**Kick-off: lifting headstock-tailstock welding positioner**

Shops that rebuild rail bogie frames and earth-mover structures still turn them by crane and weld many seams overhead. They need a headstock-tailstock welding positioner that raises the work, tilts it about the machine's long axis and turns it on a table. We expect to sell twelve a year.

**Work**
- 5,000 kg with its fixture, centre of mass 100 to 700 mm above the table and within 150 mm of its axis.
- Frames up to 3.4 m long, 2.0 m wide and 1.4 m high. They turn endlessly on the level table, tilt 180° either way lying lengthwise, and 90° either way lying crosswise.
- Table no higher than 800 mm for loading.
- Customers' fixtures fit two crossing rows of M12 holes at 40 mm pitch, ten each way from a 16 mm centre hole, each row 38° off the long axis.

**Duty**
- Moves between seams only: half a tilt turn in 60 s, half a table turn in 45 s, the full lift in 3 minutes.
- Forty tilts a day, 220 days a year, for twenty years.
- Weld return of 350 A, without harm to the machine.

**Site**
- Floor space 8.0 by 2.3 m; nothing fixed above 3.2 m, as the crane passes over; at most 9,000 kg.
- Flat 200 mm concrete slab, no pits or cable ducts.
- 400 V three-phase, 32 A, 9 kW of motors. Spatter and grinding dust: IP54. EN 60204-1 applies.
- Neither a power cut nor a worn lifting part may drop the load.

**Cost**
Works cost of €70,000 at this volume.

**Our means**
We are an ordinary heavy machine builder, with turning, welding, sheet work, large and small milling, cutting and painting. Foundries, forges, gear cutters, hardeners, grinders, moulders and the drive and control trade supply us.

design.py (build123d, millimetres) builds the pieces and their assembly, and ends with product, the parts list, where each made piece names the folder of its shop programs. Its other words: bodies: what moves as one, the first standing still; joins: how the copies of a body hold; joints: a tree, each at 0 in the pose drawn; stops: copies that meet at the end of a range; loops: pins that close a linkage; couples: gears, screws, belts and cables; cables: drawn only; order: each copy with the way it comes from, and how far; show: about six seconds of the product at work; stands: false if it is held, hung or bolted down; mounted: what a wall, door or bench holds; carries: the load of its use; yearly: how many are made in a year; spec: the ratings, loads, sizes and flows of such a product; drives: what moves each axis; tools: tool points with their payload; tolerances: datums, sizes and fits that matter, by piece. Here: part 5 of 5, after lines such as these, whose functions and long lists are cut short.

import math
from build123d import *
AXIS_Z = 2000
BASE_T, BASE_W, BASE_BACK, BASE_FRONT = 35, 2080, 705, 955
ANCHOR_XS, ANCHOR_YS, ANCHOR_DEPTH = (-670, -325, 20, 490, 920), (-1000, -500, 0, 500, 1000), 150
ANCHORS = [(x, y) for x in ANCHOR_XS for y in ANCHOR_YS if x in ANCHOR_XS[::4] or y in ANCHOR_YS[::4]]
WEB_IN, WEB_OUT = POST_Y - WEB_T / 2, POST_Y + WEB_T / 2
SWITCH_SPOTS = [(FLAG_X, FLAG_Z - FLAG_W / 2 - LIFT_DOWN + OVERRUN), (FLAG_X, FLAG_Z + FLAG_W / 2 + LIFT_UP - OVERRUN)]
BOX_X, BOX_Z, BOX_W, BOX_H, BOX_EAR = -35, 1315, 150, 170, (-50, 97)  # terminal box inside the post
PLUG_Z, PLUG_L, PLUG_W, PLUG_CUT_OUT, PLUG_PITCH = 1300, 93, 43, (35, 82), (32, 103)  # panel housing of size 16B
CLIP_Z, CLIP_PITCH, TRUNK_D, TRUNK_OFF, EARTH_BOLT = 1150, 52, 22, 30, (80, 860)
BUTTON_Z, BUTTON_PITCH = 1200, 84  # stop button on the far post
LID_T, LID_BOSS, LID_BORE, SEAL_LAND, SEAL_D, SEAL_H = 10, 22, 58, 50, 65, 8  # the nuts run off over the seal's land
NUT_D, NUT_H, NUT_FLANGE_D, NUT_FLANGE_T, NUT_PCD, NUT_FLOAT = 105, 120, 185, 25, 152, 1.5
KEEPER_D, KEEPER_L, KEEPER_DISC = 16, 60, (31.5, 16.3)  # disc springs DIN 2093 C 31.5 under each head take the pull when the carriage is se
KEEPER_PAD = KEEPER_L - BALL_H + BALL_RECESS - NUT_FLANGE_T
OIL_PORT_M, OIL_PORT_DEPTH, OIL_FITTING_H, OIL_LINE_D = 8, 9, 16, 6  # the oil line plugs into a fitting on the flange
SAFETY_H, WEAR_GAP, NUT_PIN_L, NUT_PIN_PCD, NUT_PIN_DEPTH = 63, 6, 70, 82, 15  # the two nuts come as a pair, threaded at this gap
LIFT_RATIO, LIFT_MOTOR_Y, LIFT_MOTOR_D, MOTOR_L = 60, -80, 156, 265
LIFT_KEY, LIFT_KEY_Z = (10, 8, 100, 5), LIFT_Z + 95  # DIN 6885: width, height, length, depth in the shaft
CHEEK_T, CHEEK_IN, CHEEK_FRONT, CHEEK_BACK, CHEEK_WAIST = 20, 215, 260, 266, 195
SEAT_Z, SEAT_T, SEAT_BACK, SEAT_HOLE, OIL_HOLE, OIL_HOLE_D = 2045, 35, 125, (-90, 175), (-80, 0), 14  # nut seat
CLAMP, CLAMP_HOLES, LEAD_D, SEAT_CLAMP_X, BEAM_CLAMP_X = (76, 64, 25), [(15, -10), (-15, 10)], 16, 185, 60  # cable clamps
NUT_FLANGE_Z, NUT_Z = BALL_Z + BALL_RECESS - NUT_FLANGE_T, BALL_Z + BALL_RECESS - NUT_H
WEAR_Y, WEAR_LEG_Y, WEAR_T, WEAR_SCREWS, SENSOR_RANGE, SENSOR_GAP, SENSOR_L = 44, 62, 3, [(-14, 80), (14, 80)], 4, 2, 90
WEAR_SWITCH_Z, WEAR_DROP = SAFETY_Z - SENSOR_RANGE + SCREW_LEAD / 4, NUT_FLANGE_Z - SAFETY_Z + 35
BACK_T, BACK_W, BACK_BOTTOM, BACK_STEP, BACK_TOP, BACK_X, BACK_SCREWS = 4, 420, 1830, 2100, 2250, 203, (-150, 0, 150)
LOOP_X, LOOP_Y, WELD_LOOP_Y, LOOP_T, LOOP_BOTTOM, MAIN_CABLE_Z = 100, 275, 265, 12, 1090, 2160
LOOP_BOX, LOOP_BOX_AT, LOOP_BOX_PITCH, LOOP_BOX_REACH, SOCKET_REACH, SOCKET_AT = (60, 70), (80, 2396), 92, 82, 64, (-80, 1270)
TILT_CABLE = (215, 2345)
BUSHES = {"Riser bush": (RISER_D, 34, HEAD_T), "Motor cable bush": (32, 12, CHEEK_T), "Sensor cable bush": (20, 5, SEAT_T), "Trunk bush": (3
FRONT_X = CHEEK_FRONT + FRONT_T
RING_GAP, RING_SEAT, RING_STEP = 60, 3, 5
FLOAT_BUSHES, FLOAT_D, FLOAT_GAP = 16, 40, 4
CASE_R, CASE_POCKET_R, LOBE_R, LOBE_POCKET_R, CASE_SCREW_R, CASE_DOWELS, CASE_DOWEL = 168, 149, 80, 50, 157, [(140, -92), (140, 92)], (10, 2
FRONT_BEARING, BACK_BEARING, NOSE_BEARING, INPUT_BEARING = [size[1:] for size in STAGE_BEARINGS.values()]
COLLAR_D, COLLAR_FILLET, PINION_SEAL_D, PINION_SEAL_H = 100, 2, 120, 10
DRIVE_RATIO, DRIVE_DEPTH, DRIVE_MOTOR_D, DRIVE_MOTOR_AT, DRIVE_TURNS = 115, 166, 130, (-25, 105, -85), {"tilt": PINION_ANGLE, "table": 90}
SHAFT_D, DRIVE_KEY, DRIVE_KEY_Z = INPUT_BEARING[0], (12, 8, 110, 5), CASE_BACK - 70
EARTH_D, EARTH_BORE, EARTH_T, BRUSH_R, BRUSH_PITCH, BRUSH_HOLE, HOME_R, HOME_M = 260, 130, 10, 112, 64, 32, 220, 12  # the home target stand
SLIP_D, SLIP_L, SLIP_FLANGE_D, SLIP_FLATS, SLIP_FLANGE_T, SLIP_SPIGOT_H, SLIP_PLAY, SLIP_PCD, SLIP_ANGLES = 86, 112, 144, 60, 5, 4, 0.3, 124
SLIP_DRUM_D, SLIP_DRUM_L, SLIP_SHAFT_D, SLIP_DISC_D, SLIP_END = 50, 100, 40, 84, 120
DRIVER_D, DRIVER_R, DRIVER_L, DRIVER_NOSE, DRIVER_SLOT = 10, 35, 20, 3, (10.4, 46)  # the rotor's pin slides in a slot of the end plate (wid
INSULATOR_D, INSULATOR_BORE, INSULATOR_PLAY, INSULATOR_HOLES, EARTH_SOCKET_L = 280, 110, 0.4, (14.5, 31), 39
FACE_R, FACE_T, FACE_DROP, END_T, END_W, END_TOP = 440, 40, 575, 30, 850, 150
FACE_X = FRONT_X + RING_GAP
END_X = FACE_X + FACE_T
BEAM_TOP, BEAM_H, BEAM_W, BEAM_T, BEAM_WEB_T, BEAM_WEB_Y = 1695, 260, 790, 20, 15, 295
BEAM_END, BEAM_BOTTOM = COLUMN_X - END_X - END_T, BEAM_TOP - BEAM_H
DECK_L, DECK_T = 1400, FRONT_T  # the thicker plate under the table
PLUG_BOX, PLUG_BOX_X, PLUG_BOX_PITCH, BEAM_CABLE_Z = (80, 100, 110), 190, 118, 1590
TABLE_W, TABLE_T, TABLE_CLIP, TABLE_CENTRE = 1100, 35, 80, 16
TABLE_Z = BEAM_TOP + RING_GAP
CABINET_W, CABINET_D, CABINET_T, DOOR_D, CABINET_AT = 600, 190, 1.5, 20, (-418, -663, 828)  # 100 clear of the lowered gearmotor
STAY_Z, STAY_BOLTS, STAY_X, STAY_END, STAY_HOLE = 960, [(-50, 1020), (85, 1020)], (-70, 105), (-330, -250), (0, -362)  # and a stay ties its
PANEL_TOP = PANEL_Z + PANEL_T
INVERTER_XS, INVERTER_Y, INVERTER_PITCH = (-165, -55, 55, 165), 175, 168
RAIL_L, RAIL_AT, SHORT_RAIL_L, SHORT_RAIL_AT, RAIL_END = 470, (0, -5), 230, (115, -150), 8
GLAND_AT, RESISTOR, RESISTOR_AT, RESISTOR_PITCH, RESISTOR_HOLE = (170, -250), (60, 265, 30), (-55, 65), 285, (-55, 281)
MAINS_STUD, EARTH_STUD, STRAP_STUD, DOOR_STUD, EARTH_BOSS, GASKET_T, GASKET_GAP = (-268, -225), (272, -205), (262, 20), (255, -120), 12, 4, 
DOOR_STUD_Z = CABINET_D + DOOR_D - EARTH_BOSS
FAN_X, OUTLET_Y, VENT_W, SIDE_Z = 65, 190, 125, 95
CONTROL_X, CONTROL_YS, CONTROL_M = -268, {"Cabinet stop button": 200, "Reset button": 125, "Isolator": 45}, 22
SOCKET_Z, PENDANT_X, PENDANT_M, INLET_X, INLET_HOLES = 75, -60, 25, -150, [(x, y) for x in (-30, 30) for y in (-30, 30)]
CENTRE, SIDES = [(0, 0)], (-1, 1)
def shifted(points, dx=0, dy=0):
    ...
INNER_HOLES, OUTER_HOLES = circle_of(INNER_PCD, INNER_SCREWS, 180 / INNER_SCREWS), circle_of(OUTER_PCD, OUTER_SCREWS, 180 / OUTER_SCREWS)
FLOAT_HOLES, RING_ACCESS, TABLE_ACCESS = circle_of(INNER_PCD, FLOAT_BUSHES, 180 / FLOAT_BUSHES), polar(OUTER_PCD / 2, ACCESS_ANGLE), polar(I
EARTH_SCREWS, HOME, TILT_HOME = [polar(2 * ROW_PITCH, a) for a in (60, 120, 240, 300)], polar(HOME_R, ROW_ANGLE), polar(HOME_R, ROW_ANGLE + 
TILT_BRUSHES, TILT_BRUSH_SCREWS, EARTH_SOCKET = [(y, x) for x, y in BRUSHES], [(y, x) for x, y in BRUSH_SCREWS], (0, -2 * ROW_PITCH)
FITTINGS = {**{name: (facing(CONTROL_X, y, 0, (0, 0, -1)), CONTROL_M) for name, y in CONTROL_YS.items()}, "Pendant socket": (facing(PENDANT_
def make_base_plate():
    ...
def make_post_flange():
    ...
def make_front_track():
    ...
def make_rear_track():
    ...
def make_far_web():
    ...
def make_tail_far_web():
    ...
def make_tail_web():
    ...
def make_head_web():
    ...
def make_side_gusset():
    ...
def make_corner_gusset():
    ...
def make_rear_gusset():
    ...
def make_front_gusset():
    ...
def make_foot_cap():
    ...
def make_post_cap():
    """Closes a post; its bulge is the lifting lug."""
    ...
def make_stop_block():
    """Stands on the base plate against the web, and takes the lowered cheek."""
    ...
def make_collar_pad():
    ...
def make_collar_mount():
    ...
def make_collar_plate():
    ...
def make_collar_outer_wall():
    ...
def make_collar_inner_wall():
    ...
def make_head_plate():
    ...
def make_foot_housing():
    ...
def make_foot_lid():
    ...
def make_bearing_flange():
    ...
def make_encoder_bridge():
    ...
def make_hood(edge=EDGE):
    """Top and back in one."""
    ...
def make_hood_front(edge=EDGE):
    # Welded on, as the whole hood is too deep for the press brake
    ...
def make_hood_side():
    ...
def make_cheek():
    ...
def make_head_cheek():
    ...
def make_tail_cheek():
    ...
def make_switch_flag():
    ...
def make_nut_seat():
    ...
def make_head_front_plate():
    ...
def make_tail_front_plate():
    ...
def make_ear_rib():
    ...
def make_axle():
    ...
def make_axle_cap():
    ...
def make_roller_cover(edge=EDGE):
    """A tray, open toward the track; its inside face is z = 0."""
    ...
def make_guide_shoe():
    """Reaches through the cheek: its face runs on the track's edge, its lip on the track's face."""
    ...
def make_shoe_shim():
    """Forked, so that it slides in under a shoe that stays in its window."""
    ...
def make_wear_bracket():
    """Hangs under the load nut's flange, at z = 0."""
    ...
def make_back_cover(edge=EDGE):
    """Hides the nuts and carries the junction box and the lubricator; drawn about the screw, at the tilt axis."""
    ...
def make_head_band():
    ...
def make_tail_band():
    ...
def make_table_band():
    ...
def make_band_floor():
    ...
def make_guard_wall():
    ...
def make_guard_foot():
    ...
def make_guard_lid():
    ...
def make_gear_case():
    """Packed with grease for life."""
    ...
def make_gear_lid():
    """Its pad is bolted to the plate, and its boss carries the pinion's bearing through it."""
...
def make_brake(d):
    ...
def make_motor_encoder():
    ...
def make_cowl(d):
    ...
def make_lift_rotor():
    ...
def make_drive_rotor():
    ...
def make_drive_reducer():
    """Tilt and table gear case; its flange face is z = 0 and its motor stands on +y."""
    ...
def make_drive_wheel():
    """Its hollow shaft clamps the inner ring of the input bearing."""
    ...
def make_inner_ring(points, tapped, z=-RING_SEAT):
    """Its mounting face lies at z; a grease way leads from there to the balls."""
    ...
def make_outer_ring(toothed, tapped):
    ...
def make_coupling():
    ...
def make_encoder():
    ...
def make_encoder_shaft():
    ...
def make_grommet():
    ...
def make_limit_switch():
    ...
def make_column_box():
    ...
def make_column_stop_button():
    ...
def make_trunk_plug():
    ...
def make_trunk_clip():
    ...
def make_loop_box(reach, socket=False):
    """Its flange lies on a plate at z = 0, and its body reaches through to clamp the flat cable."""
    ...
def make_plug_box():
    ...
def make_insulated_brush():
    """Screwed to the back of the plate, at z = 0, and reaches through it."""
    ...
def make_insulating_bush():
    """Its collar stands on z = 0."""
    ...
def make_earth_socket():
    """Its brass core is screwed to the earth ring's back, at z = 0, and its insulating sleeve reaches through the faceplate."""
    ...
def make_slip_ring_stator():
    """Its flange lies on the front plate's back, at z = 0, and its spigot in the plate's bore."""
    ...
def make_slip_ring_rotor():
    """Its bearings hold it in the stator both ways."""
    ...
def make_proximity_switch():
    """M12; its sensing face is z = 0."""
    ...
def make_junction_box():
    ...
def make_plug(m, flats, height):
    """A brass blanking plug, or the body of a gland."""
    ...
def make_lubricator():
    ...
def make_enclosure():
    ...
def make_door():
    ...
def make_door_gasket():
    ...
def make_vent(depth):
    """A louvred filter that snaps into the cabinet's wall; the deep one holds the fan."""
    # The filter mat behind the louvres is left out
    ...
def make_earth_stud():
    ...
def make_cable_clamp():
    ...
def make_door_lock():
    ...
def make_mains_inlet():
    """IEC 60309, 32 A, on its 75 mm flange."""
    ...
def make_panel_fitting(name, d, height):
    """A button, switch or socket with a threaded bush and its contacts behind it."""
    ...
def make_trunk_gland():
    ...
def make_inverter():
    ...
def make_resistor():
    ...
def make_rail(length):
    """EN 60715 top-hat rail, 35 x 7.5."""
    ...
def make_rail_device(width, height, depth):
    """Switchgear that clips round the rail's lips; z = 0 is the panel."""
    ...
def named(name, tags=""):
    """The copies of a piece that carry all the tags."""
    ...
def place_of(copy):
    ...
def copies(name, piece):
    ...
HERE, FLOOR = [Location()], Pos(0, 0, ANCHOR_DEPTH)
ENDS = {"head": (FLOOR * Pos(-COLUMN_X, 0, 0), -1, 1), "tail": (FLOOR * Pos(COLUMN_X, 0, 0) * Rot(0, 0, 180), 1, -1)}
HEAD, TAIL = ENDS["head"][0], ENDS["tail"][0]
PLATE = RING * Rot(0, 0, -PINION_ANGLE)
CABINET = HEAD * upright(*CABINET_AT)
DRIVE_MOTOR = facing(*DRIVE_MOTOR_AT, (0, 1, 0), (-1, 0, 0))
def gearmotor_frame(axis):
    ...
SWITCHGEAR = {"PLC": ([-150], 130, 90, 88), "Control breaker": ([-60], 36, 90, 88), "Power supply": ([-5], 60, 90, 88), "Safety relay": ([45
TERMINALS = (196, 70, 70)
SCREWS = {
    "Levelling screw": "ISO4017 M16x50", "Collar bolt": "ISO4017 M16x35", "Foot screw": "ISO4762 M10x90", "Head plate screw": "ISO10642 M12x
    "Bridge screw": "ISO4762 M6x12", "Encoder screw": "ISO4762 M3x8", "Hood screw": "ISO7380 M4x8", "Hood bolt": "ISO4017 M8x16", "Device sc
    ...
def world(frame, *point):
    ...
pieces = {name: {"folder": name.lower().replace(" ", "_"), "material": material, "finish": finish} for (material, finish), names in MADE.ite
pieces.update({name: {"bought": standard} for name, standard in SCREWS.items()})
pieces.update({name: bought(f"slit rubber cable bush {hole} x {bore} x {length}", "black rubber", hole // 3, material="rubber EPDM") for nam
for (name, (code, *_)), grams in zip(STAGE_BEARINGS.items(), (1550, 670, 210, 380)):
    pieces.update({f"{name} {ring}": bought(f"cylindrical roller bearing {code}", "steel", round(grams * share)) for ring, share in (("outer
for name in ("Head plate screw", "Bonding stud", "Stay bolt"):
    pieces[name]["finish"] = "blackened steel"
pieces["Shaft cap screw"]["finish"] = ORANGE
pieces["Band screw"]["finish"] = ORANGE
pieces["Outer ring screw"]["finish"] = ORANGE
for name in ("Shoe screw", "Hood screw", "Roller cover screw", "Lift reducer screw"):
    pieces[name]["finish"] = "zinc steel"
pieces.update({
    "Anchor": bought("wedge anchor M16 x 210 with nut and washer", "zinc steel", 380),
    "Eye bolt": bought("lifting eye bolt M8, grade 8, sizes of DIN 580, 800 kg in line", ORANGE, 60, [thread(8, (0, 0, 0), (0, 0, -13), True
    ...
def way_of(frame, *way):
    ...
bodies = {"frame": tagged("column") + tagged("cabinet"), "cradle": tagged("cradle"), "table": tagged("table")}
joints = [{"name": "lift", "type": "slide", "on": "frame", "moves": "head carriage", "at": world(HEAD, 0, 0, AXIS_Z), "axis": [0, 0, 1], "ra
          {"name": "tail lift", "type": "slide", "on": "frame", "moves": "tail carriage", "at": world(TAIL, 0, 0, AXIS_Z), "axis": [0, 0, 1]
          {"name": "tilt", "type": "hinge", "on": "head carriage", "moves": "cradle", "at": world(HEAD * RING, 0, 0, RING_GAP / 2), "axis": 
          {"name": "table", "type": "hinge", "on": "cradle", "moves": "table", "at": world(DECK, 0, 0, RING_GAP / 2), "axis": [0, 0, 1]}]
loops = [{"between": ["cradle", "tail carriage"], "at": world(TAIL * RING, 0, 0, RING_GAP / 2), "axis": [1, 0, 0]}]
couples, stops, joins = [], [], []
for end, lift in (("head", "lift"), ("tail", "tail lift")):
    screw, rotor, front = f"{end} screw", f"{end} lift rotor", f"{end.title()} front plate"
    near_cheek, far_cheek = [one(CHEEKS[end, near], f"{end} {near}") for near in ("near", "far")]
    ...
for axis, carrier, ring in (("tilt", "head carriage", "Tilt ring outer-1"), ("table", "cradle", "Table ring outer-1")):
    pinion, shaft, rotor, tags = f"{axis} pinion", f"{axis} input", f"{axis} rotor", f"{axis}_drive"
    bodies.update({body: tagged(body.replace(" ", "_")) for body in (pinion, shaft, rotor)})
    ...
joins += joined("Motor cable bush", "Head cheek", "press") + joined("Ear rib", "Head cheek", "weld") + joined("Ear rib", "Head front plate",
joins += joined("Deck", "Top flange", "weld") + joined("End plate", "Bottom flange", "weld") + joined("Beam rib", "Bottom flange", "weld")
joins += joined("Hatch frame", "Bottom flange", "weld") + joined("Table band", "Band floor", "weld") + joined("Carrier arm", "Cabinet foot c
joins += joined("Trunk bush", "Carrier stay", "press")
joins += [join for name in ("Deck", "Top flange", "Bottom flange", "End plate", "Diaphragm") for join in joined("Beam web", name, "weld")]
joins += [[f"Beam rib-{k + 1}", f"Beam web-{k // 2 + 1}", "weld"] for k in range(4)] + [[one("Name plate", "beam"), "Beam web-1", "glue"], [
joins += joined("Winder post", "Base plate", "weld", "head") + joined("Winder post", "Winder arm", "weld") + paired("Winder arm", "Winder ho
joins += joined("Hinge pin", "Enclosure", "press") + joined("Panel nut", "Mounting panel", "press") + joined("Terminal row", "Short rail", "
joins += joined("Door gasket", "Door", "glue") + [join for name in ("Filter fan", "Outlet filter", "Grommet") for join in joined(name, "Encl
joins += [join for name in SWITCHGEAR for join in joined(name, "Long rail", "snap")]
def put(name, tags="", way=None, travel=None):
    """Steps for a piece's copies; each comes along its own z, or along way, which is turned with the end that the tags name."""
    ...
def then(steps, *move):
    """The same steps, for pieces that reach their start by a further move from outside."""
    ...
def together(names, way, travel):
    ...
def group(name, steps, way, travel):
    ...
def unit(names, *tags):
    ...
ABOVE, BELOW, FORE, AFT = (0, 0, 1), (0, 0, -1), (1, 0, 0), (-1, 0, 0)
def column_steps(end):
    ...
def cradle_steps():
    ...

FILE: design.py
def cabinet_steps():
    panel = put("Mounting panel") + put("Panel nut", travel=10) + put("Inverter") + put("Long rail") + put("Short rail") + put("Panel screw", "panel")
    panel += [step for name in (*SWITCHGEAR, "Terminal row") for step in put(name)]
    carrier = put("Cabinet carrier") + put("Carrier stay", way=(0, 1, 0)) + put("Trunk bush") + put("Braking resistor") + put("Resistor screw")
    box = put("Enclosure") + put("Trunk gland", travel=20) + put("Grommet", "cabinet", (0, 1, 0), 15) + put("Filter fan", travel=70) + put("Outlet filter")
    mains, earth, strap = named("Earth stud", "box")
    box += together([strap], (0, 1, 0), 20) + [{"put": [stud], "path": [[0, -20, 0], [60 * side, 0, 0], [0, -250, 0]]} for stud, side in zip((mains, earth), (1, -1))]
    steps = group("carrier", carrier, (0, -1, 0), 120) + put("Carrier bolt") + put("Stay bolt") + group("enclosure", box, (0, -1, 0), 60) + put("Sealing washer") + put("Cover bolt", "box")
    steps += then(together(named("Cabinet nut")[:2], (0, 1, 0), 40), -600, 0, 0) + then(together(named("Cabinet nut")[2:], (0, 1, 0), 40), 600, 0, 0)
    steps += group("panel", panel, (0, -1, 0), 200) + put("Cabinet bolt") + [step for name in (*FITTINGS, "Mains inlet") for step in put(name)] + put("Panel screw", "box")
    return steps + group("door", put("Door") + put("Earth stud", "door") + put("Door gasket", way=(0, 1, 0)), (0, -1, 0), 60) + put("Hinge pin") + put("Door lock") + put("Name plate", "cabinet")


def bolting_steps():
    """Dowels and bolts come in from the side, between the beam's flanges."""
    return [step for name in ("End dowel", "End bolt") for end, (frame, s, e) in ENDS.items() for side in SIDES
            for step in then(together([copy for copy in named(name, end) if place_of(copy).position.Y * side > 0], (e, 0, 0), 75), 0, 500 * side, 0)]


def slip_ring_steps(end):
    """Once the cradle is bolted on, a slip ring goes in under the back cover, past the screw and up to its bore, its pin into the end plate's slot. It comes out by the same way."""
    path = [way_of(ENDS[end][0], *move) for move in ((-SLIP_END - DRIVER_L - 5, 0, 0), (0, 0, -250), (0, -105, 0), (-800, 0, 0))]
    return [{"put": names, "path": path} for names in (unit(["Slip ring stator", "Slip ring rotor"], end), named("Device screw", f"{end} slip"))]


def anchoring_steps():
    """The tail column is drawn up to the cradle and anchored last, through its own holes, so the cradle sets the span. The front row lies under the cradle."""
    front = [copy for copy, (x, y) in zip(named("Anchor", "tail"), ANCHORS) if x == ANCHOR_XS[-1]]
    return then(together(front, ABOVE, 250), 0, -2500, 0) + together([copy for copy in named("Anchor", "tail") if copy not in front], ABOVE, 200)


order = column_steps("head") + column_steps("tail") + group("cradle unit", cradle_steps(), ABOVE, 1200) + bolting_steps() + anchoring_steps() + slip_ring_steps("head") + slip_ring_steps("tail") + cabinet_steps()


# ---- Cables
# No lead twists or bends with the tilt: each ends on its own side of a slip ring or of the earth ring. A slip ring gets its leads on the bench, and they plug into the boxes

def run(body, frame, d, *corners):
    """Points and headings along straights that are joined by bends of 3.4 diameters' radius."""
    points = [Vector(c) for c in corners]
    ways = [(b - a).normalized() for a, b in zip(points, points[1:])]
    marks = [(points[0], ways[0])]
    for p, a, b in zip(points[1:], ways, ways[1:]):
        reach = 3.4 * d * math.tan(math.radians(a.get_angle(b)) / 2)
        marks += [(p - a * reach, a), (p + b * reach, b)]
    marks.append((points[-1], ways[-1]))
    marks = [mark for mark, after in zip(marks, marks[1:] + [None]) if after is None or (after[0] - mark[0]).length > 1]
    return [[body, world(frame, *p), way_of(frame, *way)] for p, way in marks]


def cable(d, *legs, finish="black rubber"):
    return {"d": d, "finish": finish, "through": [mark for body, frame, *corners in legs for mark in run(body, frame, d, *corners)]}


def hanging_loop(end, y, start):
    """From its clamp on the column, at the height start, to the one on the carriage."""
    frame, top = ENDS[end][0], LOOP_BOX_AT[1] - LOOP_BOX[1] / 2
    marks = [("frame", -LOOP_X, start, BELOW), ("frame", -LOOP_X, LOOP_BOTTOM + LOOP_X, BELOW), ("frame", 0, LOOP_BOTTOM, FORE), ("frame", LOOP_X, LOOP_BOTTOM + LOOP_X, ABOVE),
             (f"{end} carriage", LOOP_X, top, ABOVE)]
    return {"d": LOOP_T, "finish": "black rubber", "through": [[body, world(frame, x, y, z), way_of(frame, *way)] for body, x, z, way in marks]}


def column_cables(end):
    frame, s, _ = ENDS[end]
    fixed, moving = ("frame", frame), (f"{end} carriage", frame)
    top, bottom, wall, sensor = BOX_Z + BOX_H / 2, BOX_Z - BOX_H / 2, s * (WEB_IN - 5), WEAR_SWITCH_Z - SENSOR_L
    (low_x, low_z), (high_x, high_z), (loop_x, loop_z) = *SWITCH_SPOTS, LOOP_BOX_AT
    d, entry, down = (TRUNK_D, 113, -122) if end == "head" else (LEAD_D, 145, 145)
    across = [(loop_x, entry, MAIN_CABLE_Z)] * (down != entry)
    return [
        cable(12, (*fixed, (0, s * 288, top), (0, s * 288, 2540), (-122, s * 200, 2503), (-122, 17 + s * 85, 2503), (-175, 17, 2515), (-175, 17, 2565))),  # lift motor, its brake and its encoder
        cable(7, (*fixed, (0, s * 269, top), (0, s * 269, 2522), (-108, s * 170, 2505), (-108, 60, 2505), (-122, 60, 2690), (-55, 60, 2690), (-55, 60, 2760), (0, 60, 2760), (0, 29, 2760))),  # lift encoder
        cable(5, (*fixed, (high_x, wall, top), (high_x, wall, high_z - 30))),  # upper limit
        cable(5, (*fixed, (low_x, wall, bottom), (low_x, wall, low_z + 30))),  # lower limit
        cable(6, (*fixed, (0, wall, bottom), (0, wall, 200), (-102, wall, 100), (-102, wall, BASE_T + 4), (-102, -wall, BASE_T + 4), (-102, -wall, 100), (0, -wall, 200), (0, -wall, 1130),
                  (0, -s * 280, 1165), (0, -s * 280, BUTTON_Z), (0, -s * WEB_OUT, BUTTON_Z))),  # stop button
        hanging_loop(end, s * LOOP_Y, bottom),
        cable(d, (*moving, (loop_x, s * (CHEEK_IN - 6), loop_z), (loop_x, down, loop_z), (loop_x, down, MAIN_CABLE_Z), *across, (-BACK_X, entry, MAIN_CABLE_Z))),  # loop box to junction box
        cable(5, (*moving, (0, WEAR_Y, sensor), (0, WEAR_Y, sensor - 20), (0, 120, sensor - 20), (0, 120, 1880), (*SEAT_HOLE, 1980), (*SEAT_HOLE, 2143), (-BACK_X, SEAT_HOLE[1], 2143))),  # wear switch
        cable(5, (*moving, (-BACK_X, 108, 2188), (-175, 108, 2188), (-175, -55, 2188), (-BACK_X, -55, 2188))),  # lubricator
        cable(OIL_LINE_D, (*moving, (-BACK_X, -62, 2172), (-130, -62, 2172), (*OIL_HOLE, 2140), (*OIL_HOLE, NUT_Z + NUT_H + 2)), finish="clear")]  # oil line to the load nut


def seat_lead(end, hole, start, *finish):
    """On the carriage: through the points of start, down through the nut seat's clamp, and on through those of finish."""
    x, y = shifted(CLAMP_HOLES, SEAT_CLAMP_X)[hole]
    return cable(LEAD_D, (f"{end} carriage", ENDS[end][0], *start, (x, y, start[-1][2]), (x, y, finish[0][2]), *finish))


def brace_lead(end, hole, start):
    """On the cradle: from the point start through the end plate, down the brace and through the beam's clamp to the plug box."""
    (x, y), inside = CLAMP_HOLES[hole], END_X + END_T
    bend, down = inside - 5, inside + BEAM_CLAMP_X - x
    return cable(LEAD_D, ("cradle", ENDS[end][0], start, (bend, *start[1:]), (down, y, start[2] + bend - down), (down, y, BEAM_CABLE_Z), (inside + PLUG_BOX_X - PLUG_BOX[0] / 2, y, BEAM_CABLE_Z)))


def slip_ring_leads(end, hole, *start):
    """One to the stator, and one from the rotor."""
    y = CLAMP_HOLES[hole][1]
    return seat_lead(end, hole, start, (CHEEK_FRONT - SLIP_FLANGE_T, y, AXIS_Z)), brace_lead(end, hole, (CHEEK_FRONT + SLIP_END, y, AXIS_Z))


def cradle_cables():
    head, beam, box, z, mid = ("head carriage", HEAD), ("cradle", FLOOR), BEAM_END - PLUG_BOX_X - PLUG_BOX[0] / 2, BEAM_CABLE_Z, BEAM_BOTTOM + BEAM_H / 2
    (outer, _), (inner, _) = shifted(CLAMP_HOLES, SEAT_CLAMP_X)
    holder_x, holder_z, bridge_z, return_z = CHEEK_FRONT - 10, AXIS_Z - 17, AXIS_Z - 90, AXIS_Z - 130
    (loop_x, loop_z), (hole_x, hole_z), brush_z, sensor = LOOP_BOX_AT, TILT_CABLE, BEAM_TOP - DECK_T - 20, RING_GAP - HOME_M - SENSOR_GAP - SENSOR_L
    tilt_x, tilt_y, tilt_z = world(PLATE * gearmotor_frame("tilt") * DRIVE_MOTOR, DRIVE_MOTOR_D / 2 + 19, 40, 90)
    motor_x, motor_y, motor_z = world(Pos(0, 0, BEAM_TOP) * gearmotor_frame("table") * DRIVE_MOTOR, DRIVE_MOTOR_D / 2 + 36, 0, 75)
    return [
        cable(12, (*head, (-BACK_X, 150, 2188), (hole_x, 150, 2188), (hole_x, 150, hole_z), (hole_x, -440, hole_z), (hole_x, tilt_y, tilt_z), (tilt_x, tilt_y, tilt_z))),  # tilt motor
        cable(5, (*head, (-BACK_X, 158, 2142), (100, 158, 2142), (170, HOME[0], AXIS_Z + HOME[1]), (FRONT_X + sensor, HOME[0], AXIS_Z + HOME[1]))),  # tilt home switch
        *slip_ring_leads("head", 0, (-BACK_X, 172, MAIN_CABLE_Z), (outer, 172, MAIN_CABLE_Z)),
        cable(LEAD_D, (*beam, (-box, -10, z), (-1150, -10, z), (-1050, -180, motor_z), (motor_x - 10, -180, motor_z), (motor_x - 10, motor_y, motor_z))),  # table motor
        cable(5, (*beam, (*HOME, BEAM_TOP + sensor), (*HOME, 1610), (HOME[0], -178, 1610), (motor_x + 28, -178, 1610), (motor_x + 28, -178, motor_z), (motor_x + 28, motor_y, motor_z))),  # table home switch
        *slip_ring_leads("head", 1, (-BACK_X, 142, MAIN_CABLE_Z), (inner, 142, MAIN_CABLE_Z)),
        cable(LEAD_D, (*beam, (-box, 10, z), (-1150, 10, z), (-950, 185, mid), (600, 185, mid), (900, 20, z), (box, 20, z))),
        *slip_ring_leads("tail", 1, (-BACK_X, 115, 2148), (-170, 115, 2148), (-100, 115, 2140), (inner, 122, 2140)),  # to the tail column
        cable(LEAD_D, (*beam, (0, BRUSH_R, brush_z), (0, BRUSH_R, z), (0, 12 - BRUSH_R, z), (0, 12 - BRUSH_R, brush_z))),
        cable(LEAD_D, (*beam, (0, -12 - BRUSH_R, brush_z), (0, -12 - BRUSH_R, mid), (600, -12 - BRUSH_R, mid), (900, -20, z), (box, -20, z))),
        brace_lead("tail", 0, (FACE_X + EARTH_SOCKET_L, EARTH_SOCKET[0], AXIS_Z + EARTH_SOCKET[1])),  # with an angled plug at the earth ring's socket
        cable(LEAD_D, ("tail carriage", TAIL, (holder_x, BRUSH_R, holder_z), (holder_x, BRUSH_R, bridge_z), (holder_x, 12 - BRUSH_R, bridge_z), (holder_x, 12 - BRUSH_R, holder_z))),
        seat_lead("tail", 0, [(loop_x, 20 - CHEEK_IN, loop_z), (loop_x, -135, loop_z), (outer, -135, loop_z)], (holder_x, -12 - BRUSH_R, return_z), (holder_x, -12 - BRUSH_R, holder_z)),
        hanging_loop("tail", -WELD_LOOP_Y, SOCKET_AT[1] - LOOP_BOX[1] / 2)]  # weld return


def cabinet_cables():
    inside, upper, lower, front = ("frame", CABINET), RAIL_AT[1] + 45, RAIL_AT[1] - 45, PANEL_TOP + 88
    under, row_y, row_z, sockets, contacts = INVERTER_Y - 75, SHORT_RAIL_AT[1], PANEL_TOP + TERMINALS[2], 45 - CABINET_W / 2, 45
    (strap_x, strap_z), (gland_x, gland_z) = shifted([STRAP_STUD, GLAND_AT], CABINET_AT[0], CABINET_AT[2])
    (stop_y, reset_y, isolator_y), web_y, earth = CONTROL_YS.values(), -WEB_OUT - TRUNK_OFF, "#7aa82a plastic"

    def over(d, a, b, z, finish="blue plastic"):
        """From one front face to another, by way of the height z."""
        return cable(d, (*inside, a, (*a[:2], z), (*b[:2], z), b), finish=finish)

    def loop(d, x0, x1, y, way, z):
        return cable(d, (*inside, (x0, y, z), (x0, y + way * 3.6 * d, z), (x1, y + way * 3.6 * d, z), (x1, y, z)))

    return [
        cable(TRUNK_D, (*inside, (GLAND_AT[0], row_y - 35, 86), (*GLAND_AT, 86), (*GLAND_AT, -20)),
              ("frame", HEAD, (gland_x, CABINET_AT[1] + 30, gland_z), (gland_x, -540, gland_z), (*STAY_HOLE, 800), (*STAY_HOLE, STAY_Z + 40), (0, web_y, CLIP_Z - 30), (0, web_y, PLUG_Z - PLUG_L / 2))),  # trunk
        cable(5, (*inside, (INLET_X - 14, sockets, SOCKET_Z), (INLET_X - 14, MAINS_STUD[1], SOCKET_Z), (*MAINS_STUD, SOCKET_Z), (*MAINS_STUD, EARTH_BOSS + 7)), finish=earth),
        cable(5, (*inside, (INLET_X + 14, sockets, SOCKET_Z), (INLET_X + 14, row_y, SOCKET_Z), (SHORT_RAIL_AT[0] - TERMINALS[0] / 2, row_y, SOCKET_Z)), finish=earth),  # the mains' earth, to its stud and the earth terminals
        cable(6, ("frame", HEAD, (strap_x, CABINET_AT[1] + 7, strap_z), (strap_x, -600, strap_z), (EARTH_BOLT[0], -380, EARTH_BOLT[1]), (EARTH_BOLT[0], -WEB_OUT - 6, EARTH_BOLT[1])), finish=earth),
        cable(5, (*inside, (212, row_y - 20, 50), (EARTH_STUD[0], row_y - 20, 50), (*EARTH_STUD, 50), (*EARTH_STUD, EARTH_BOSS + 7)), finish=earth),
        cable(5, (*inside, (205, row_y + 10, row_z), (205, row_y + 10, 145), (*DOOR_STUD, 155), (*DOOR_STUD, DOOR_STUD_Z - 7)), finish=earth),  # earths of column, cabinet and door
        cable(7, (*inside, (INLET_X, sockets, SOCKET_Z), (INLET_X, -190, SOCKET_Z), (CONTROL_X - 5, -120, SOCKET_Z), (CONTROL_X - 5, isolator_y, SOCKET_Z), (CONTROL_X - 5, isolator_y, contacts))),  # inlet to isolator
        cable(7, (*inside, (CONTROL_X + 5, isolator_y, contacts), (CONTROL_X + 5, isolator_y, 100), (CONTROL_X + 5, -85, 100), (195, -85, 100), (195, lower, 100))),  # isolator to breaker
        loop(6, 195, 140, upper, 1, 70), loop(6, 138, 88, lower, -1, 70),  # breaker to contactor to contactor
        cable(6, (*inside, (85, upper, 80), (85, under, 80))),
        *[loop(6, x + 25, x + 85, under, -1, 120) for x in INVERTER_XS[:-1]],  # supply, DC link and bus from inverter to inverter
        *[cable(d, (*inside, (x + dx, under, z), (x + dx, dx - 85 + 25 * k, z), (45 + dx + 45 * k, row_y, z), (45 + dx + 45 * k, row_y, row_z)), finish=finish)
          for k, x in enumerate(INVERTER_XS) for d, dx, z, finish in ((6, -10, 148, "black rubber"), (4, 10, 138, "green plastic"))],  # motor and brake leads, and encoder leads
        cable(7, (*inside, (RESISTOR_AT[0], INVERTER_Y + 75, 60), (*RESISTOR_HOLE, 60), (*RESISTOR_HOLE, -26), (RESISTOR_AT[0], RESISTOR_AT[1] + RESISTOR[1] / 2, -26))),  # braking resistor and its thermal switch
        over(4, (190, 28, front), (-60, 28, front), 128, "black plastic"), loop(4, -55, -22, lower, -1, 70),  # breaker to control breaker to power supply
        loop(3, -25, -100, upper, 1, 70), loop(3, 15, 45, upper, 1, 70), cable(4, (*inside, (-15, upper, 90), (-15, under, 90))),  # 24 V to PLC, safety relay and inverters
        cable(4, (*inside, (21, lower, 80), (21, row_y + TERMINALS[1] / 2, 80))),  # 24 V to the fuse terminals
        over(3, (45, 12, front), (85, 12, front), 124), over(3, (45, 0, front), (135, 0, front), 124),  # contactor coils
        over(3, (50, -12, front), (80, -12, front), 122), over(3, (95, -12, front), (135, -12, front), 122),  # their mirror contacts, in the reset circuit
        *[cable(4, (*inside, (CONTROL_X, y, contacts), (CONTROL_X, y, z), (CONTROL_X, to, z), (45, to, z), (45, to, front)), finish="blue plastic") for y, to, z in ((stop_y, 20, 134), (reset_y, 36, 126))],  # stop and reset
        cable(4, (*inside, (52, upper, 95), (52, under, 95)), finish="blue plastic"),
        *[loop(4, x + 35, x + 75, under, -1, 105) for x in INVERTER_XS[:-1]],  # safe torque off and brake control, and 24 V, from inverter to inverter
        over(3, (-95, -20, front), (40, -20, front), 122),  # the PLC's safe outputs, in the stop circuit
        cable(4, (*inside, (FAN_X - 55, 58 - CABINET_W / 2, 110), (FAN_X - 55, -222, 110), (-10, -200, 110), (-10, -150, 85), (-10, lower, 85))),  # fan
        *[cable(4, (*inside, (x, sockets, SOCKET_Z), (x, -225, SOCKET_Z), (x, -225, 128), (to, -35, 128), (to, -35, front)), finish="blue plastic")
          for x, to in ((PENDANT_X - 5, -115), (PENDANT_X + 5, 45))],  # the pendant's keys to the PLC, and its stop button to the safety relay
        cable(4, (*inside, (-190, upper, 80), (-190, under, 80)), finish="green plastic"),  # bus to the inverters
        over(4, (-95, -40, front), (45, row_y + 25, row_z), 136),  # safe bus to the column and junction boxes
        cable(3, (*inside, (45, lower, 80), (45, row_y + 35, 80)), finish="blue plastic")]  # column stop buttons


cables = column_cables("head") + column_cables("tail") + cradle_cables() + cabinet_cables()

if __name__ == "__main__":
    assembly = Compound(children=[
        *copies("Base plate", make_base_plate()),  # Base plate
        *copies("Anchor", make_anchor()),  # Anchor
        *copies("Levelling screw", make_screw(SCREWS["Levelling screw"])),  # Levelling screw
        *copies("Collar plate", make_collar_plate()),  # Collar plate
        *copies("Collar outer wall", make_collar_outer_wall()),  # Collar outer wall
        *copies("Collar inner wall", make_collar_inner_wall()),  # Collar inner wall
        *copies("Foot housing", make_foot_housing()),  # Foot housing
        *copies("Foot bearing cup", make_foot_cup()),  # Foot bearing cup
        *copies("Foot lid", make_foot_lid()),  # Foot lid
        *copies("Foot seal", make_sleeve(SEAL_D + 0.3, SEAL_LAND - 1, SEAL_H)),  # Foot seal
        *copies("End seal", make_end_seal()),  # End seal
        *copies("Foot screw", make_screw(SCREWS["Foot screw"])),  # Foot screw
        *copies("Head plate", make_head_plate()),  # Head plate
        *copies("Riser bush", make_bush(*BUSHES["Riser bush"])),  # Riser bush
        *copies("Head plate screw", make_screw(SCREWS["Head plate screw"])),  # Head plate screw
        *copies("Bearing flange", make_bearing_flange()),  # Bearing flange
        *copies("Top bearing outer", make_ball_ring(False)),  # Top bearing outer
        *copies("Lift reducer screw", make_screw(SCREWS["Lift reducer screw"])),  # Lift reducer screw
        *copies("Lift reducer", make_lift_reducer()),  # Lift reducer
        *copies("Lift stator", make_stator(LIFT_MOTOR_D)),  # Lift stator
        *copies("Lift brake", make_brake(LIFT_MOTOR_D)),  # Lift brake
        *copies("Lift motor encoder", make_motor_encoder()),  # Lift motor encoder
        *copies("Lift cowl", make_cowl(LIFT_MOTOR_D)),  # Lift cowl
        *copies("Encoder bridge", make_encoder_bridge()),  # Encoder bridge
        *copies("Bridge screw", make_screw(SCREWS["Bridge screw"])),  # Bridge screw
        *copies("Lift encoder", make_encoder()),  # Lift encoder
        *copies("Encoder screw", make_screw(SCREWS["Encoder screw"])),  # Encoder screw
        *copies("Hood", make_hood()),  # Hood
        *copies("Hood front", make_hood_front()),  # Hood front
        *copies("Grommet", make_grommet()),  # Grommet
        *copies("Hood side", make_hood_side()),  # Hood side
        *copies("Hood screw", make_screw(SCREWS["Hood screw"])),  # Hood screw
        *copies("Hood nut", make_clinch_nut(4)),  # Hood nut
        *copies("Hood bolt", make_screw(SCREWS["Hood bolt"])),  # Hood bolt
        *copies("Limit switch", make_limit_switch()),  # Limit switch
        *copies("Column box", make_column_box()),  # Column box
        *copies("Column stop button", make_column_stop_button()),  # Column stop button
        *copies("Device screw", make_screw(SCREWS["Device screw"])),  # Device screw
        *copies("Name plate", make_name_plate()),  # Name plate
        *copies("Head web", make_head_web()),  # Head web
        *copies("Post flange", make_post_flange()),  # Post flange
        *copies("Front track", make_front_track()),  # Front track
        *copies("Rear track", make_rear_track()),  # Rear track
        *copies("Post cap", make_post_cap()),  # Post cap
        *copies("Side gusset", make_side_gusset()),  # Side gusset
        *copies("Corner gusset", make_corner_gusset()),  # Corner gusset
        *copies("Rear gusset", make_rear_gusset()),  # Rear gusset
        *copies("Front gusset", make_front_gusset()),  # Front gusset
        *copies("Cabinet foot cap", make_foot_cap()),  # Cabinet foot cap
        *copies("Collar pad", make_collar_pad()),  # Collar pad
        *copies("Collar mount", make_collar_mount()),  # Collar mount
        *copies("Collar bolt", make_screw(SCREWS["Collar bolt"])),  # Collar bolt
        *copies("Far web", make_far_web()),  # Far web
        *copies("Tail far web", make_tail_far_web()),  # Tail far web
        *copies("Foot cap", make_foot_cap()),  # Foot cap
        *copies("Stop block", make_stop_block()),  # Stop block
        *copies("Lift screw", make_lift_screw()),  # Lift screw
        *copies("Foot bearing cone", make_foot_cone()),  # Foot bearing cone
        *copies("Locknut", make_locknut()),  # Locknut
        *copies("Top bearing inner", make_ball_ring(True)),  # Top bearing inner
        *copies("Lift key", make_key(LIFT_KEY)),  # Lift key
        *copies("Lift wheel", make_lift_wheel()),  # Lift wheel
        *copies("Coupling", make_coupling()),  # Coupling
        *copies("Coupling screw", make_screw(SCREWS["Coupling screw"])),  # Coupling screw
        *copies("Lift encoder shaft", make_encoder_shaft()),  # Lift encoder shaft
        *copies("Lift rotor", make_lift_rotor()),  # Lift rotor
        *copies("Head cheek", make_head_cheek()),  # Head cheek
        *copies("Cheek", make_cheek()),  # Cheek
        *copies("Nut seat", make_nut_seat()),  # Nut seat
        *copies("Cable clamp", make_cable_clamp()),  # Cable clamp
        *copies("Head front plate", make_head_front_plate()),  # Head front plate
        *copies("Axle", make_axle()),  # Axle
        *copies("Switch flag", make_switch_flag()),  # Switch flag
        *copies("Loop box", make_loop_box(LOOP_BOX_REACH)),  # Loop box
        *copies("Sensor cable bush", make_bush(*BUSHES["Sensor cable bush"])),  # Sensor cable bush
        *copies("Guide shoe", make_guide_shoe()),  # Guide shoe
        *copies("Shoe shim", make_shoe_shim()),  # Shoe shim
        *copies("Shoe screw", make_screw(SCREWS["Shoe screw"])),  # Shoe screw
        *copies("Grease nipple", make_nipple()),  # Grease nipple
        *copies("Access plug", make_access_plug()),  # Access plug
        *copies("Load nut", make_load_nut()),  # Load nut
        *copies("Nut screw", make_shoulder_screw(KEEPER_D, KEEPER_L, 12, 18)),  # Nut screw
        *copies("Nut screw pad", make_sleeve(*KEEPER_DISC, KEEPER_PAD)),  # Nut screw pad
        *copies("Oil fitting", make_oil_fitting()),  # Oil fitting
        *copies("Oil way plug", make_screw(SCREWS["Oil way plug"])),  # Oil way plug
        *copies("Ball washer", make_ball_washer(False)),  # Ball washer
        *copies("Ball washer seat", make_ball_washer(True)),  # Ball washer seat
        *copies("Nut pin", make_shoulder_screw(10, NUT_PIN_L, 8, 13)),  # Nut pin
        *copies("Back cover", make_back_cover()),  # Back cover
        *copies("Cover bolt", make_screw(SCREWS["Cover bolt"])),  # Cover bolt
        *copies("Junction box", make_junction_box()),  # Junction box
        *copies("Lubricator", make_lubricator()),  # Lubricator
        *copies("Box screw", make_screw(SCREWS["Box screw"])),  # Box screw
        *copies("Box plug", make_plug(16, 20, 16)),  # Box plug
        *copies("Head band", make_head_band()),  # Head band
        *copies("Band screw", make_screw(SCREWS["Band screw"])),  # Band screw
        *copies("Tilt ring inner", make_inner_ring(INNER_HOLES, True)),  # Tilt ring inner
        *copies("Inner ring screw", make_screw(SCREWS["Inner ring screw"])),  # Inner ring screw
        *copies("Safety nut", make_safety_nut()),  # Safety nut
        *copies("Wear bracket", make_wear_bracket()),  # Wear bracket
        *copies("Proximity switch", make_proximity_switch()),  # Proximity switch
        *copies("Switch nut", make_nut(12, 18, 6)),  # Switch nut
        *copies("Axle cap", make_axle_cap()),  # Axle cap
        *copies("Axle screw", make_screw(SCREWS["Axle screw"])),  # Axle screw
        *copies("Roller cover", make_roller_cover()),  # Roller cover
        *copies("Roller cover screw", make_screw(SCREWS["Roller cover screw"])),  # Roller cover screw
        *copies("Roller", make_track_roller(False)),  # Roller
        *copies("Roller hub", make_track_roller(True)),  # Roller hub
        *copies("Faceplate", make_faceplate()),  # Faceplate
        *copies("Tilt ring outer", make_outer_ring(True, False)),  # Tilt ring outer
        *copies("Outer ring screw", make_screw(SCREWS["Outer ring screw"])),  # Outer ring screw
        *copies("Eye bolt", make_eye_bolt()),  # Eye bolt
        *copies("End plate", make_end_plate()),  # End plate
        *copies("End bolt", make_screw(SCREWS["End bolt"])),  # End bolt
        *copies("End dowel", make_spring_pin()),  # End dowel
        *copies("Landing pin", make_spring_pin()),  # Landing pin
        *copies("Plug box", make_plug_box()),  # Plug box
        *copies("Top flange", make_top_flange()),  # Top flange
        *copies("Brace side", make_brace_side()),  # Brace side
        *copies("Brace plate", make_brace_plate()),  # Brace plate
        *copies("Tail web", make_tail_web()),  # Tail web
        *copies("Tail cheek", make_tail_cheek()),  # Tail cheek
        *copies("Tail front plate", make_tail_front_plate()),  # Tail front plate
        *copies("Tail band", make_tail_band()),  # Tail band
        *copies("Tail ring inner", make_inner_ring(FLOAT_HOLES, True, FLOAT_GAP)),  # Tail ring inner
        *copies("Float bush", make_float_bush()),  # Float bush
        *copies("Tail ring outer", make_outer_ring(False, False)),  # Tail ring outer
        *copies("Motor cable bush", make_bush(*BUSHES["Motor cable bush"])),  # Motor cable bush
        *copies("Ear rib", make_ear_rib()),  # Ear rib
        *copies("Weld socket", make_loop_box(SOCKET_REACH, socket=True)),  # Weld socket
        *copies("Drive reducer", make_drive_reducer()),  # Drive reducer
        *copies("Drive stator", make_stator(DRIVE_MOTOR_D)),  # Drive stator
        *copies("Drive brake", make_brake(DRIVE_MOTOR_D)),  # Drive brake
        *copies("Drive encoder", make_motor_encoder()),  # Drive encoder
        *copies("Drive cowl", make_cowl(DRIVE_MOTOR_D)),  # Drive cowl
        *copies("Drive screw", make_screw(SCREWS["Drive screw"])),  # Drive screw
        *copies("Guard foot", make_guard_foot()),  # Guard foot
        *copies("Guard wall", make_guard_wall()),  # Guard wall
        *copies("Guard lid", make_guard_lid()),  # Guard lid
        *copies("Drive rotor", make_drive_rotor()),  # Drive rotor
        *copies("Drive wheel", make_drive_wheel()),  # Drive wheel
        *copies("Pinion shaft", make_pinion_shaft()),  # Pinion shaft
        *copies("Gear wheel", make_gear_wheel()),  # Gear wheel
        *copies("Input shaft", make_input_shaft()),  # Input shaft
        *copies("Gear case", make_gear_case()),  # Gear case
        *copies("Gear lid", make_gear_lid()),  # Gear lid
        *copies("Case screw", make_screw(SCREWS["Case screw"])),  # Case screw
        *copies("Flange screw", make_screw(SCREWS["Flange screw"])),  # Flange screw
        *copies("Case dowel", make_dowel(*CASE_DOWEL)),  # Case dowel
        *copies("Pinion seal", make_sleeve(PINION_SEAL_D + 0.3, COLLAR_D - 1, PINION_SEAL_H)),  # Pinion seal
        *copies("Pinion bearing outer", make_roller_ring(*FRONT_BEARING[:3], False)),  # Pinion bearing outer
        *copies("Pinion bearing inner", make_roller_ring(*FRONT_BEARING[:3], True)),  # Pinion bearing inner
        *copies("Wheel bearing outer", make_roller_ring(*BACK_BEARING[:3], False)),  # Wheel bearing outer
        *copies("Wheel bearing inner", make_roller_ring(*BACK_BEARING[:3], True, rib_up=True)),  # Wheel bearing inner
        *copies("Input nose bearing outer", make_roller_ring(*NOSE_BEARING[:3], False)),  # Input nose bearing outer
        *copies("Input nose bearing inner", make_roller_ring(*NOSE_BEARING[:3], True)),  # Input nose bearing inner
        *copies("Input bearing outer", make_roller_ring(*INPUT_BEARING[:3], False)),  # Input bearing outer
        *copies("Input bearing inner", make_roller_ring(*INPUT_BEARING[:3], True, rib_up=True)),  # Input bearing inner
        *copies("Drive key", make_key(DRIVE_KEY)),  # Drive key
        *copies("Shaft cap", make_shaft_cap()),  # Shaft cap
        *copies("Shaft cap screw", make_screw(SCREWS["Shaft cap screw"])),  # Shaft cap screw
        *copies("Home target", make_screw(SCREWS["Home target"])),  # Home target
        *copies("Earth ring", make_earth_ring()),  # Earth ring
        *copies("Earth ring screw", make_screw(SCREWS["Earth ring screw"])),  # Earth ring screw
        *copies("Insulated brush", make_insulated_brush()),  # Insulated brush
        *copies("Ring insulator", make_ring_insulator()),  # Ring insulator
        *copies("Insulating bush", make_insulating_bush()),  # Insulating bush
        *copies("Insulator screw", make_screw(SCREWS["Insulator screw"])),  # Insulator screw
        *copies("Earth socket", make_earth_socket()),  # Earth socket
        *copies("Earth socket screw", make_screw(SCREWS["Earth socket screw"])),  # Earth socket screw
        *copies("Slip ring stator", make_slip_ring_stator()),  # Slip ring stator
        *copies("Slip ring rotor", make_slip_ring_rotor()),  # Slip ring rotor
        *copies("Deck", make_deck()),  # Deck
        *copies("Bottom flange", make_bottom_flange()),  # Bottom flange
        *copies("Beam web", make_beam_web()),  # Beam web
        *copies("Diaphragm", make_diaphragm()),  # Diaphragm
        *copies("Beam rib", make_beam_rib()),  # Beam rib
        *copies("Hatch", make_hatch()),  # Hatch
        *copies("Hatch frame", make_hatch_frame()),  # Hatch frame
        *copies("Hand cover", make_hand_cover()),  # Hand cover
        *copies("Band floor", make_band_floor()),  # Band floor
        *copies("Table band", make_table_band()),  # Table band
        *copies("Bonding stud", make_screw(SCREWS["Bonding stud"])),  # Bonding stud
        *copies("Table ring inner", make_inner_ring(INNER_HOLES, False)),  # Table ring inner
        *copies("Table ring screw", make_screw(SCREWS["Table ring screw"])),  # Table ring screw
        *copies("Table", make_table()),  # Table
        *copies("Table ring outer", make_outer_ring(True, True)),  # Table ring outer
        *copies("Table screw", make_screw(SCREWS["Table screw"])),  # Table screw
        *copies("Cabinet carrier", make_cabinet_carrier()),  # Cabinet carrier
        *copies("Enclosure", make_enclosure()),  # Enclosure
        *copies("Door", make_door()),  # Door
        *copies("Door lock", make_door_lock()),  # Door lock
        *copies("Hinge pin", make_dowel(5, 50)),  # Hinge pin
        *copies("Door gasket", make_door_gasket()),  # Door gasket
        *copies("Filter fan", make_vent(58)),  # Filter fan
        *copies("Outlet filter", make_vent(22)),  # Outlet filter
        *copies("Mains inlet", make_mains_inlet()),  # Mains inlet
        *copies("Trunk gland", make_trunk_gland()),  # Trunk gland
        *copies("Braking resistor", make_resistor()),  # Braking resistor
        *copies("Resistor screw", make_screw(SCREWS["Resistor screw"])),  # Resistor screw
        *copies("Cabinet stop button", make_panel_fitting("Cabinet stop button", 40, 40)),  # Cabinet stop button
        *copies("Reset button", make_panel_fitting("Reset button", 30, 14)),  # Reset button
        *copies("Isolator", make_panel_fitting("Isolator", 56, 36)),  # Isolator
        *copies("Pendant socket", make_panel_fitting("Pendant socket", 42, 30)),  # Pendant socket
        *copies("Sealing washer", make_sealing_washer()),  # Sealing washer
        *copies("Cabinet nut", make_nut(8, 13, 6.8)),  # Cabinet nut
        *copies("Earth stud", make_earth_stud()),  # Earth stud
        *copies("Panel screw", make_screw(SCREWS["Panel screw"])),  # Panel screw
        *copies("Mounting panel", make_mounting_panel()),  # Mounting panel
        *copies("Panel nut", make_clinch_nut(5)),  # Panel nut
        *copies("Cabinet bolt", make_screw(SCREWS["Cabinet bolt"])),  # Cabinet bolt
        *copies("Inverter", make_inverter()),  # Inverter
        *copies("Long rail", make_rail(RAIL_L)),  # Long rail
        *copies("Short rail", make_rail(SHORT_RAIL_L)),  # Short rail
        *copies("PLC", make_rail_device(*SWITCHGEAR["PLC"][1:])),  # PLC
        *copies("Control breaker", make_rail_device(*SWITCHGEAR["Control breaker"][1:])),  # Control breaker
        *copies("Power supply", make_rail_device(*SWITCHGEAR["Power supply"][1:])),  # Power supply
        *copies("Safety relay", make_rail_device(*SWITCHGEAR["Safety relay"][1:])),  # Safety relay
        *copies("Contactor", make_rail_device(*SWITCHGEAR["Contactor"][1:])),  # Contactor
        *copies("Breaker", make_rail_device(*SWITCHGEAR["Breaker"][1:])),  # Breaker
        *copies("Terminal row", make_rail_device(*TERMINALS)),  # Terminal row
        *copies("Trunk plug", make_trunk_plug()),  # Trunk plug
        *copies("Plug screw", make_screw(SCREWS["Plug screw"])),  # Plug screw
        *copies("Trunk clip", make_trunk_clip()),  # Trunk clip
        *copies("Earth bolt", make_screw(SCREWS["Earth bolt"])),  # Earth bolt
        *copies("Carrier bolt", make_screw(SCREWS["Carrier bolt"])),  # Carrier bolt
        *copies("Carrier arm", make_carrier_arm()),  # Carrier arm
        *copies("Carrier stay", make_carrier_stay()),  # Carrier stay
        *copies("Trunk bush", make_bush(*BUSHES["Trunk bush"])),  # Trunk bush
        *copies("Stay bolt", make_screw(SCREWS["Stay bolt"])),  # Stay bolt
        *copies("Winder post", make_winder_post()),  # Winder post
        *copies("Winder arm", make_winder_arm()),  # Winder arm
        *copies("Winder horn", make_winder_horn()),  # Winder horn
    ])

product = {
    "name": "Three-axis headstock-tailstock welding positioner, 5 t", "yearly": 12,
    "pieces": pieces, "bodies": bodies, "joins": joins, "joints": joints, "loops": loops, "couples": couples, "stops": stops,
    # Each lift: its inverter holds the motor to 7.4 N m; x 60 x 0.94 is 418 of the reducer's 450 N m, and on a screw that takes 4.4 N m a kN gives 95 kN. Loaded, each screw carries 44 kN,
    # and 51 kN with the greased shoes' friction at full tilt. Going down, the torque is held to a third, and a rise in it stops both lifts.
    # Tilt and table: 4.8 N m x 115 x 0.94 is 519 of the reducer's 600 N m; x 72 / 12 x 84 / 12 x 0.92 gives 20 kN m at 3.6 degrees a second. Tilt needs 17 kN m at most:
    # 435 N m at the reducer, 74 MPa on its key, 300 MPa at the roots of the m4 teeth, and 40 kN and 250 MPa at those of the m10 teeth. The brake holds 48 kN m.
    # The case-hardened flanks then bear 1,450 MPa at m4 and 1,400 at m10; the ring's induction-hardened teeth are sized for 200,000 loads, which is twenty years of tilting.
    # The table needs 8 kN m; its motor runs on to 3,900 rpm, and its inverter limits the torque.
    "drives": [{"joint": "lift", "by": ["Lift stator-1", "Lift rotor-1"], "rated": 95000, "peak": 130000, "speed": 7.5, "brake": True},
               {"joint": "tail lift", "by": ["Lift stator-2", "Lift rotor-2"], "rated": 95000, "peak": 130000, "speed": 7.5, "brake": True},
               {"joint": "tilt", "by": ["Drive stator-1", "Drive rotor-1"], "rated": 20000, "peak": 28000, "speed": 3.6, "brake": True},
               {"joint": "table", "by": ["Drive stator-2", "Drive rotor-2"], "rated": 10000, "peak": 15000, "speed": 4.8, "brake": True}],
    # The payload's centre may lie 100 to 700 above the table and 150 off its axis; it is listed at the table's face
    "tools": [{"on": "Table-1", "at": world(FLOOR, 0, 0, TABLE_Z + TABLE_T), "payload_kg": 5000}],
    # 400 V 3~, 32 A: mains inlet, isolator, 25 A breaker and two contactors in series feed four servo inverters of 7.3 A (11 A peak) on one DC link with the braking resistor.
    # The resistor's thermal switch shares its lead to inverter 2, which reports it to the PLC; that opens the contactors.
    # The inlet's earth goes to a stud of its own and to the earth terminals, and from there to door, column and every motor cable.
    # 24 V, 10 A, from the power supply behind its 4 A breaker: safety PLC, safety relay, encoders, switches, fan, lubricators, and the inverters' brake outputs, 4 x 0.85 A.
    # The 24 V leaves the cabinet by two fuse terminals of 2 A, which guard the trunk's cores and the slip rings' gold ways: one for the head's boxes and the table's home switch, one for the tail's boxes.
    # Each motor has one hybrid cable, with 1.5 mm2 cores, a brake pair and a screened encoder pair, all to its own inverter, which switches and watches both poles of the brake.
    # Head lift: inverter 1; trunk, head column box, motor cable. The screw's encoder, the limit switches and the column's stop button plug into that box.
    # Tilt: inverter 2; trunk, hanging loop, loop box, head junction box. Home switch, wear switch and lubricator plug into the junction box.
    # Table: inverter 3; as for tilt, then 12 ways of the head's slip ring, and the head's plug box; the table's home switch shares it.
    # Tail lift: inverter 4; through 18 ways of each slip ring and both plug boxes to the tail junction box, then its hanging loop and column box, which serve the tail as the head's do.
    # Limit switches, wear switches and the screws' encoders reach the safety PLC by the safe bus; it checks each encoder against its motor's, and the two screws against each other.
    # The four stop buttons (cabinet, both columns, pendant) and the PLC's safe outputs are wired in series on the safety relay's two channels. It drops the brakes, takes the inverters' torque off
    # and opens the contactors, and only the reset button closes it again, through the contactors' mirror contacts.
    # The hold-to-run pendant, the welding set and their leads plug in from outside and are left out
    # Weld return, 400 A, insulated from the machine so that none crosses a bearing: table, earth ring, two brushes, 70 mm2 through the beam, the tail's earth ring and its two brushes, a hanging loop of its own, weld socket on the tail column.
    "cables": cables, "order": order,
    "show": [{"move": {"lift": -900}, "seconds": 1.3}, {"move": {"lift": -150}, "seconds": 1.1}, {"move": {"tilt": 90}, "seconds": 1.1}, {"move": {"table": 180}, "seconds": 1.2},
             {"move": {"tilt": -100, "table": 360}, "seconds": 1.7}, {"move": {"tilt": 0, "lift": 0}, "seconds": 1.1}],
    "carries": [{"on": ["Table-1"], "newtons": 49050}],
    # Case and lid are screwed together with their bearing seats lined up on two mandrels; the dowel holes are then reamed through both, and the two stay a pair
    "tolerances": {"together": [["Gear case", "Gear lid"]]},
    "stands": False, "mounted": named("Base plate") + named("Anchor"),
    "spec": {"grams": 8100000, "size": [7190, 2080, None], "volts": 400, "watts": 9000, "ip": 54}}
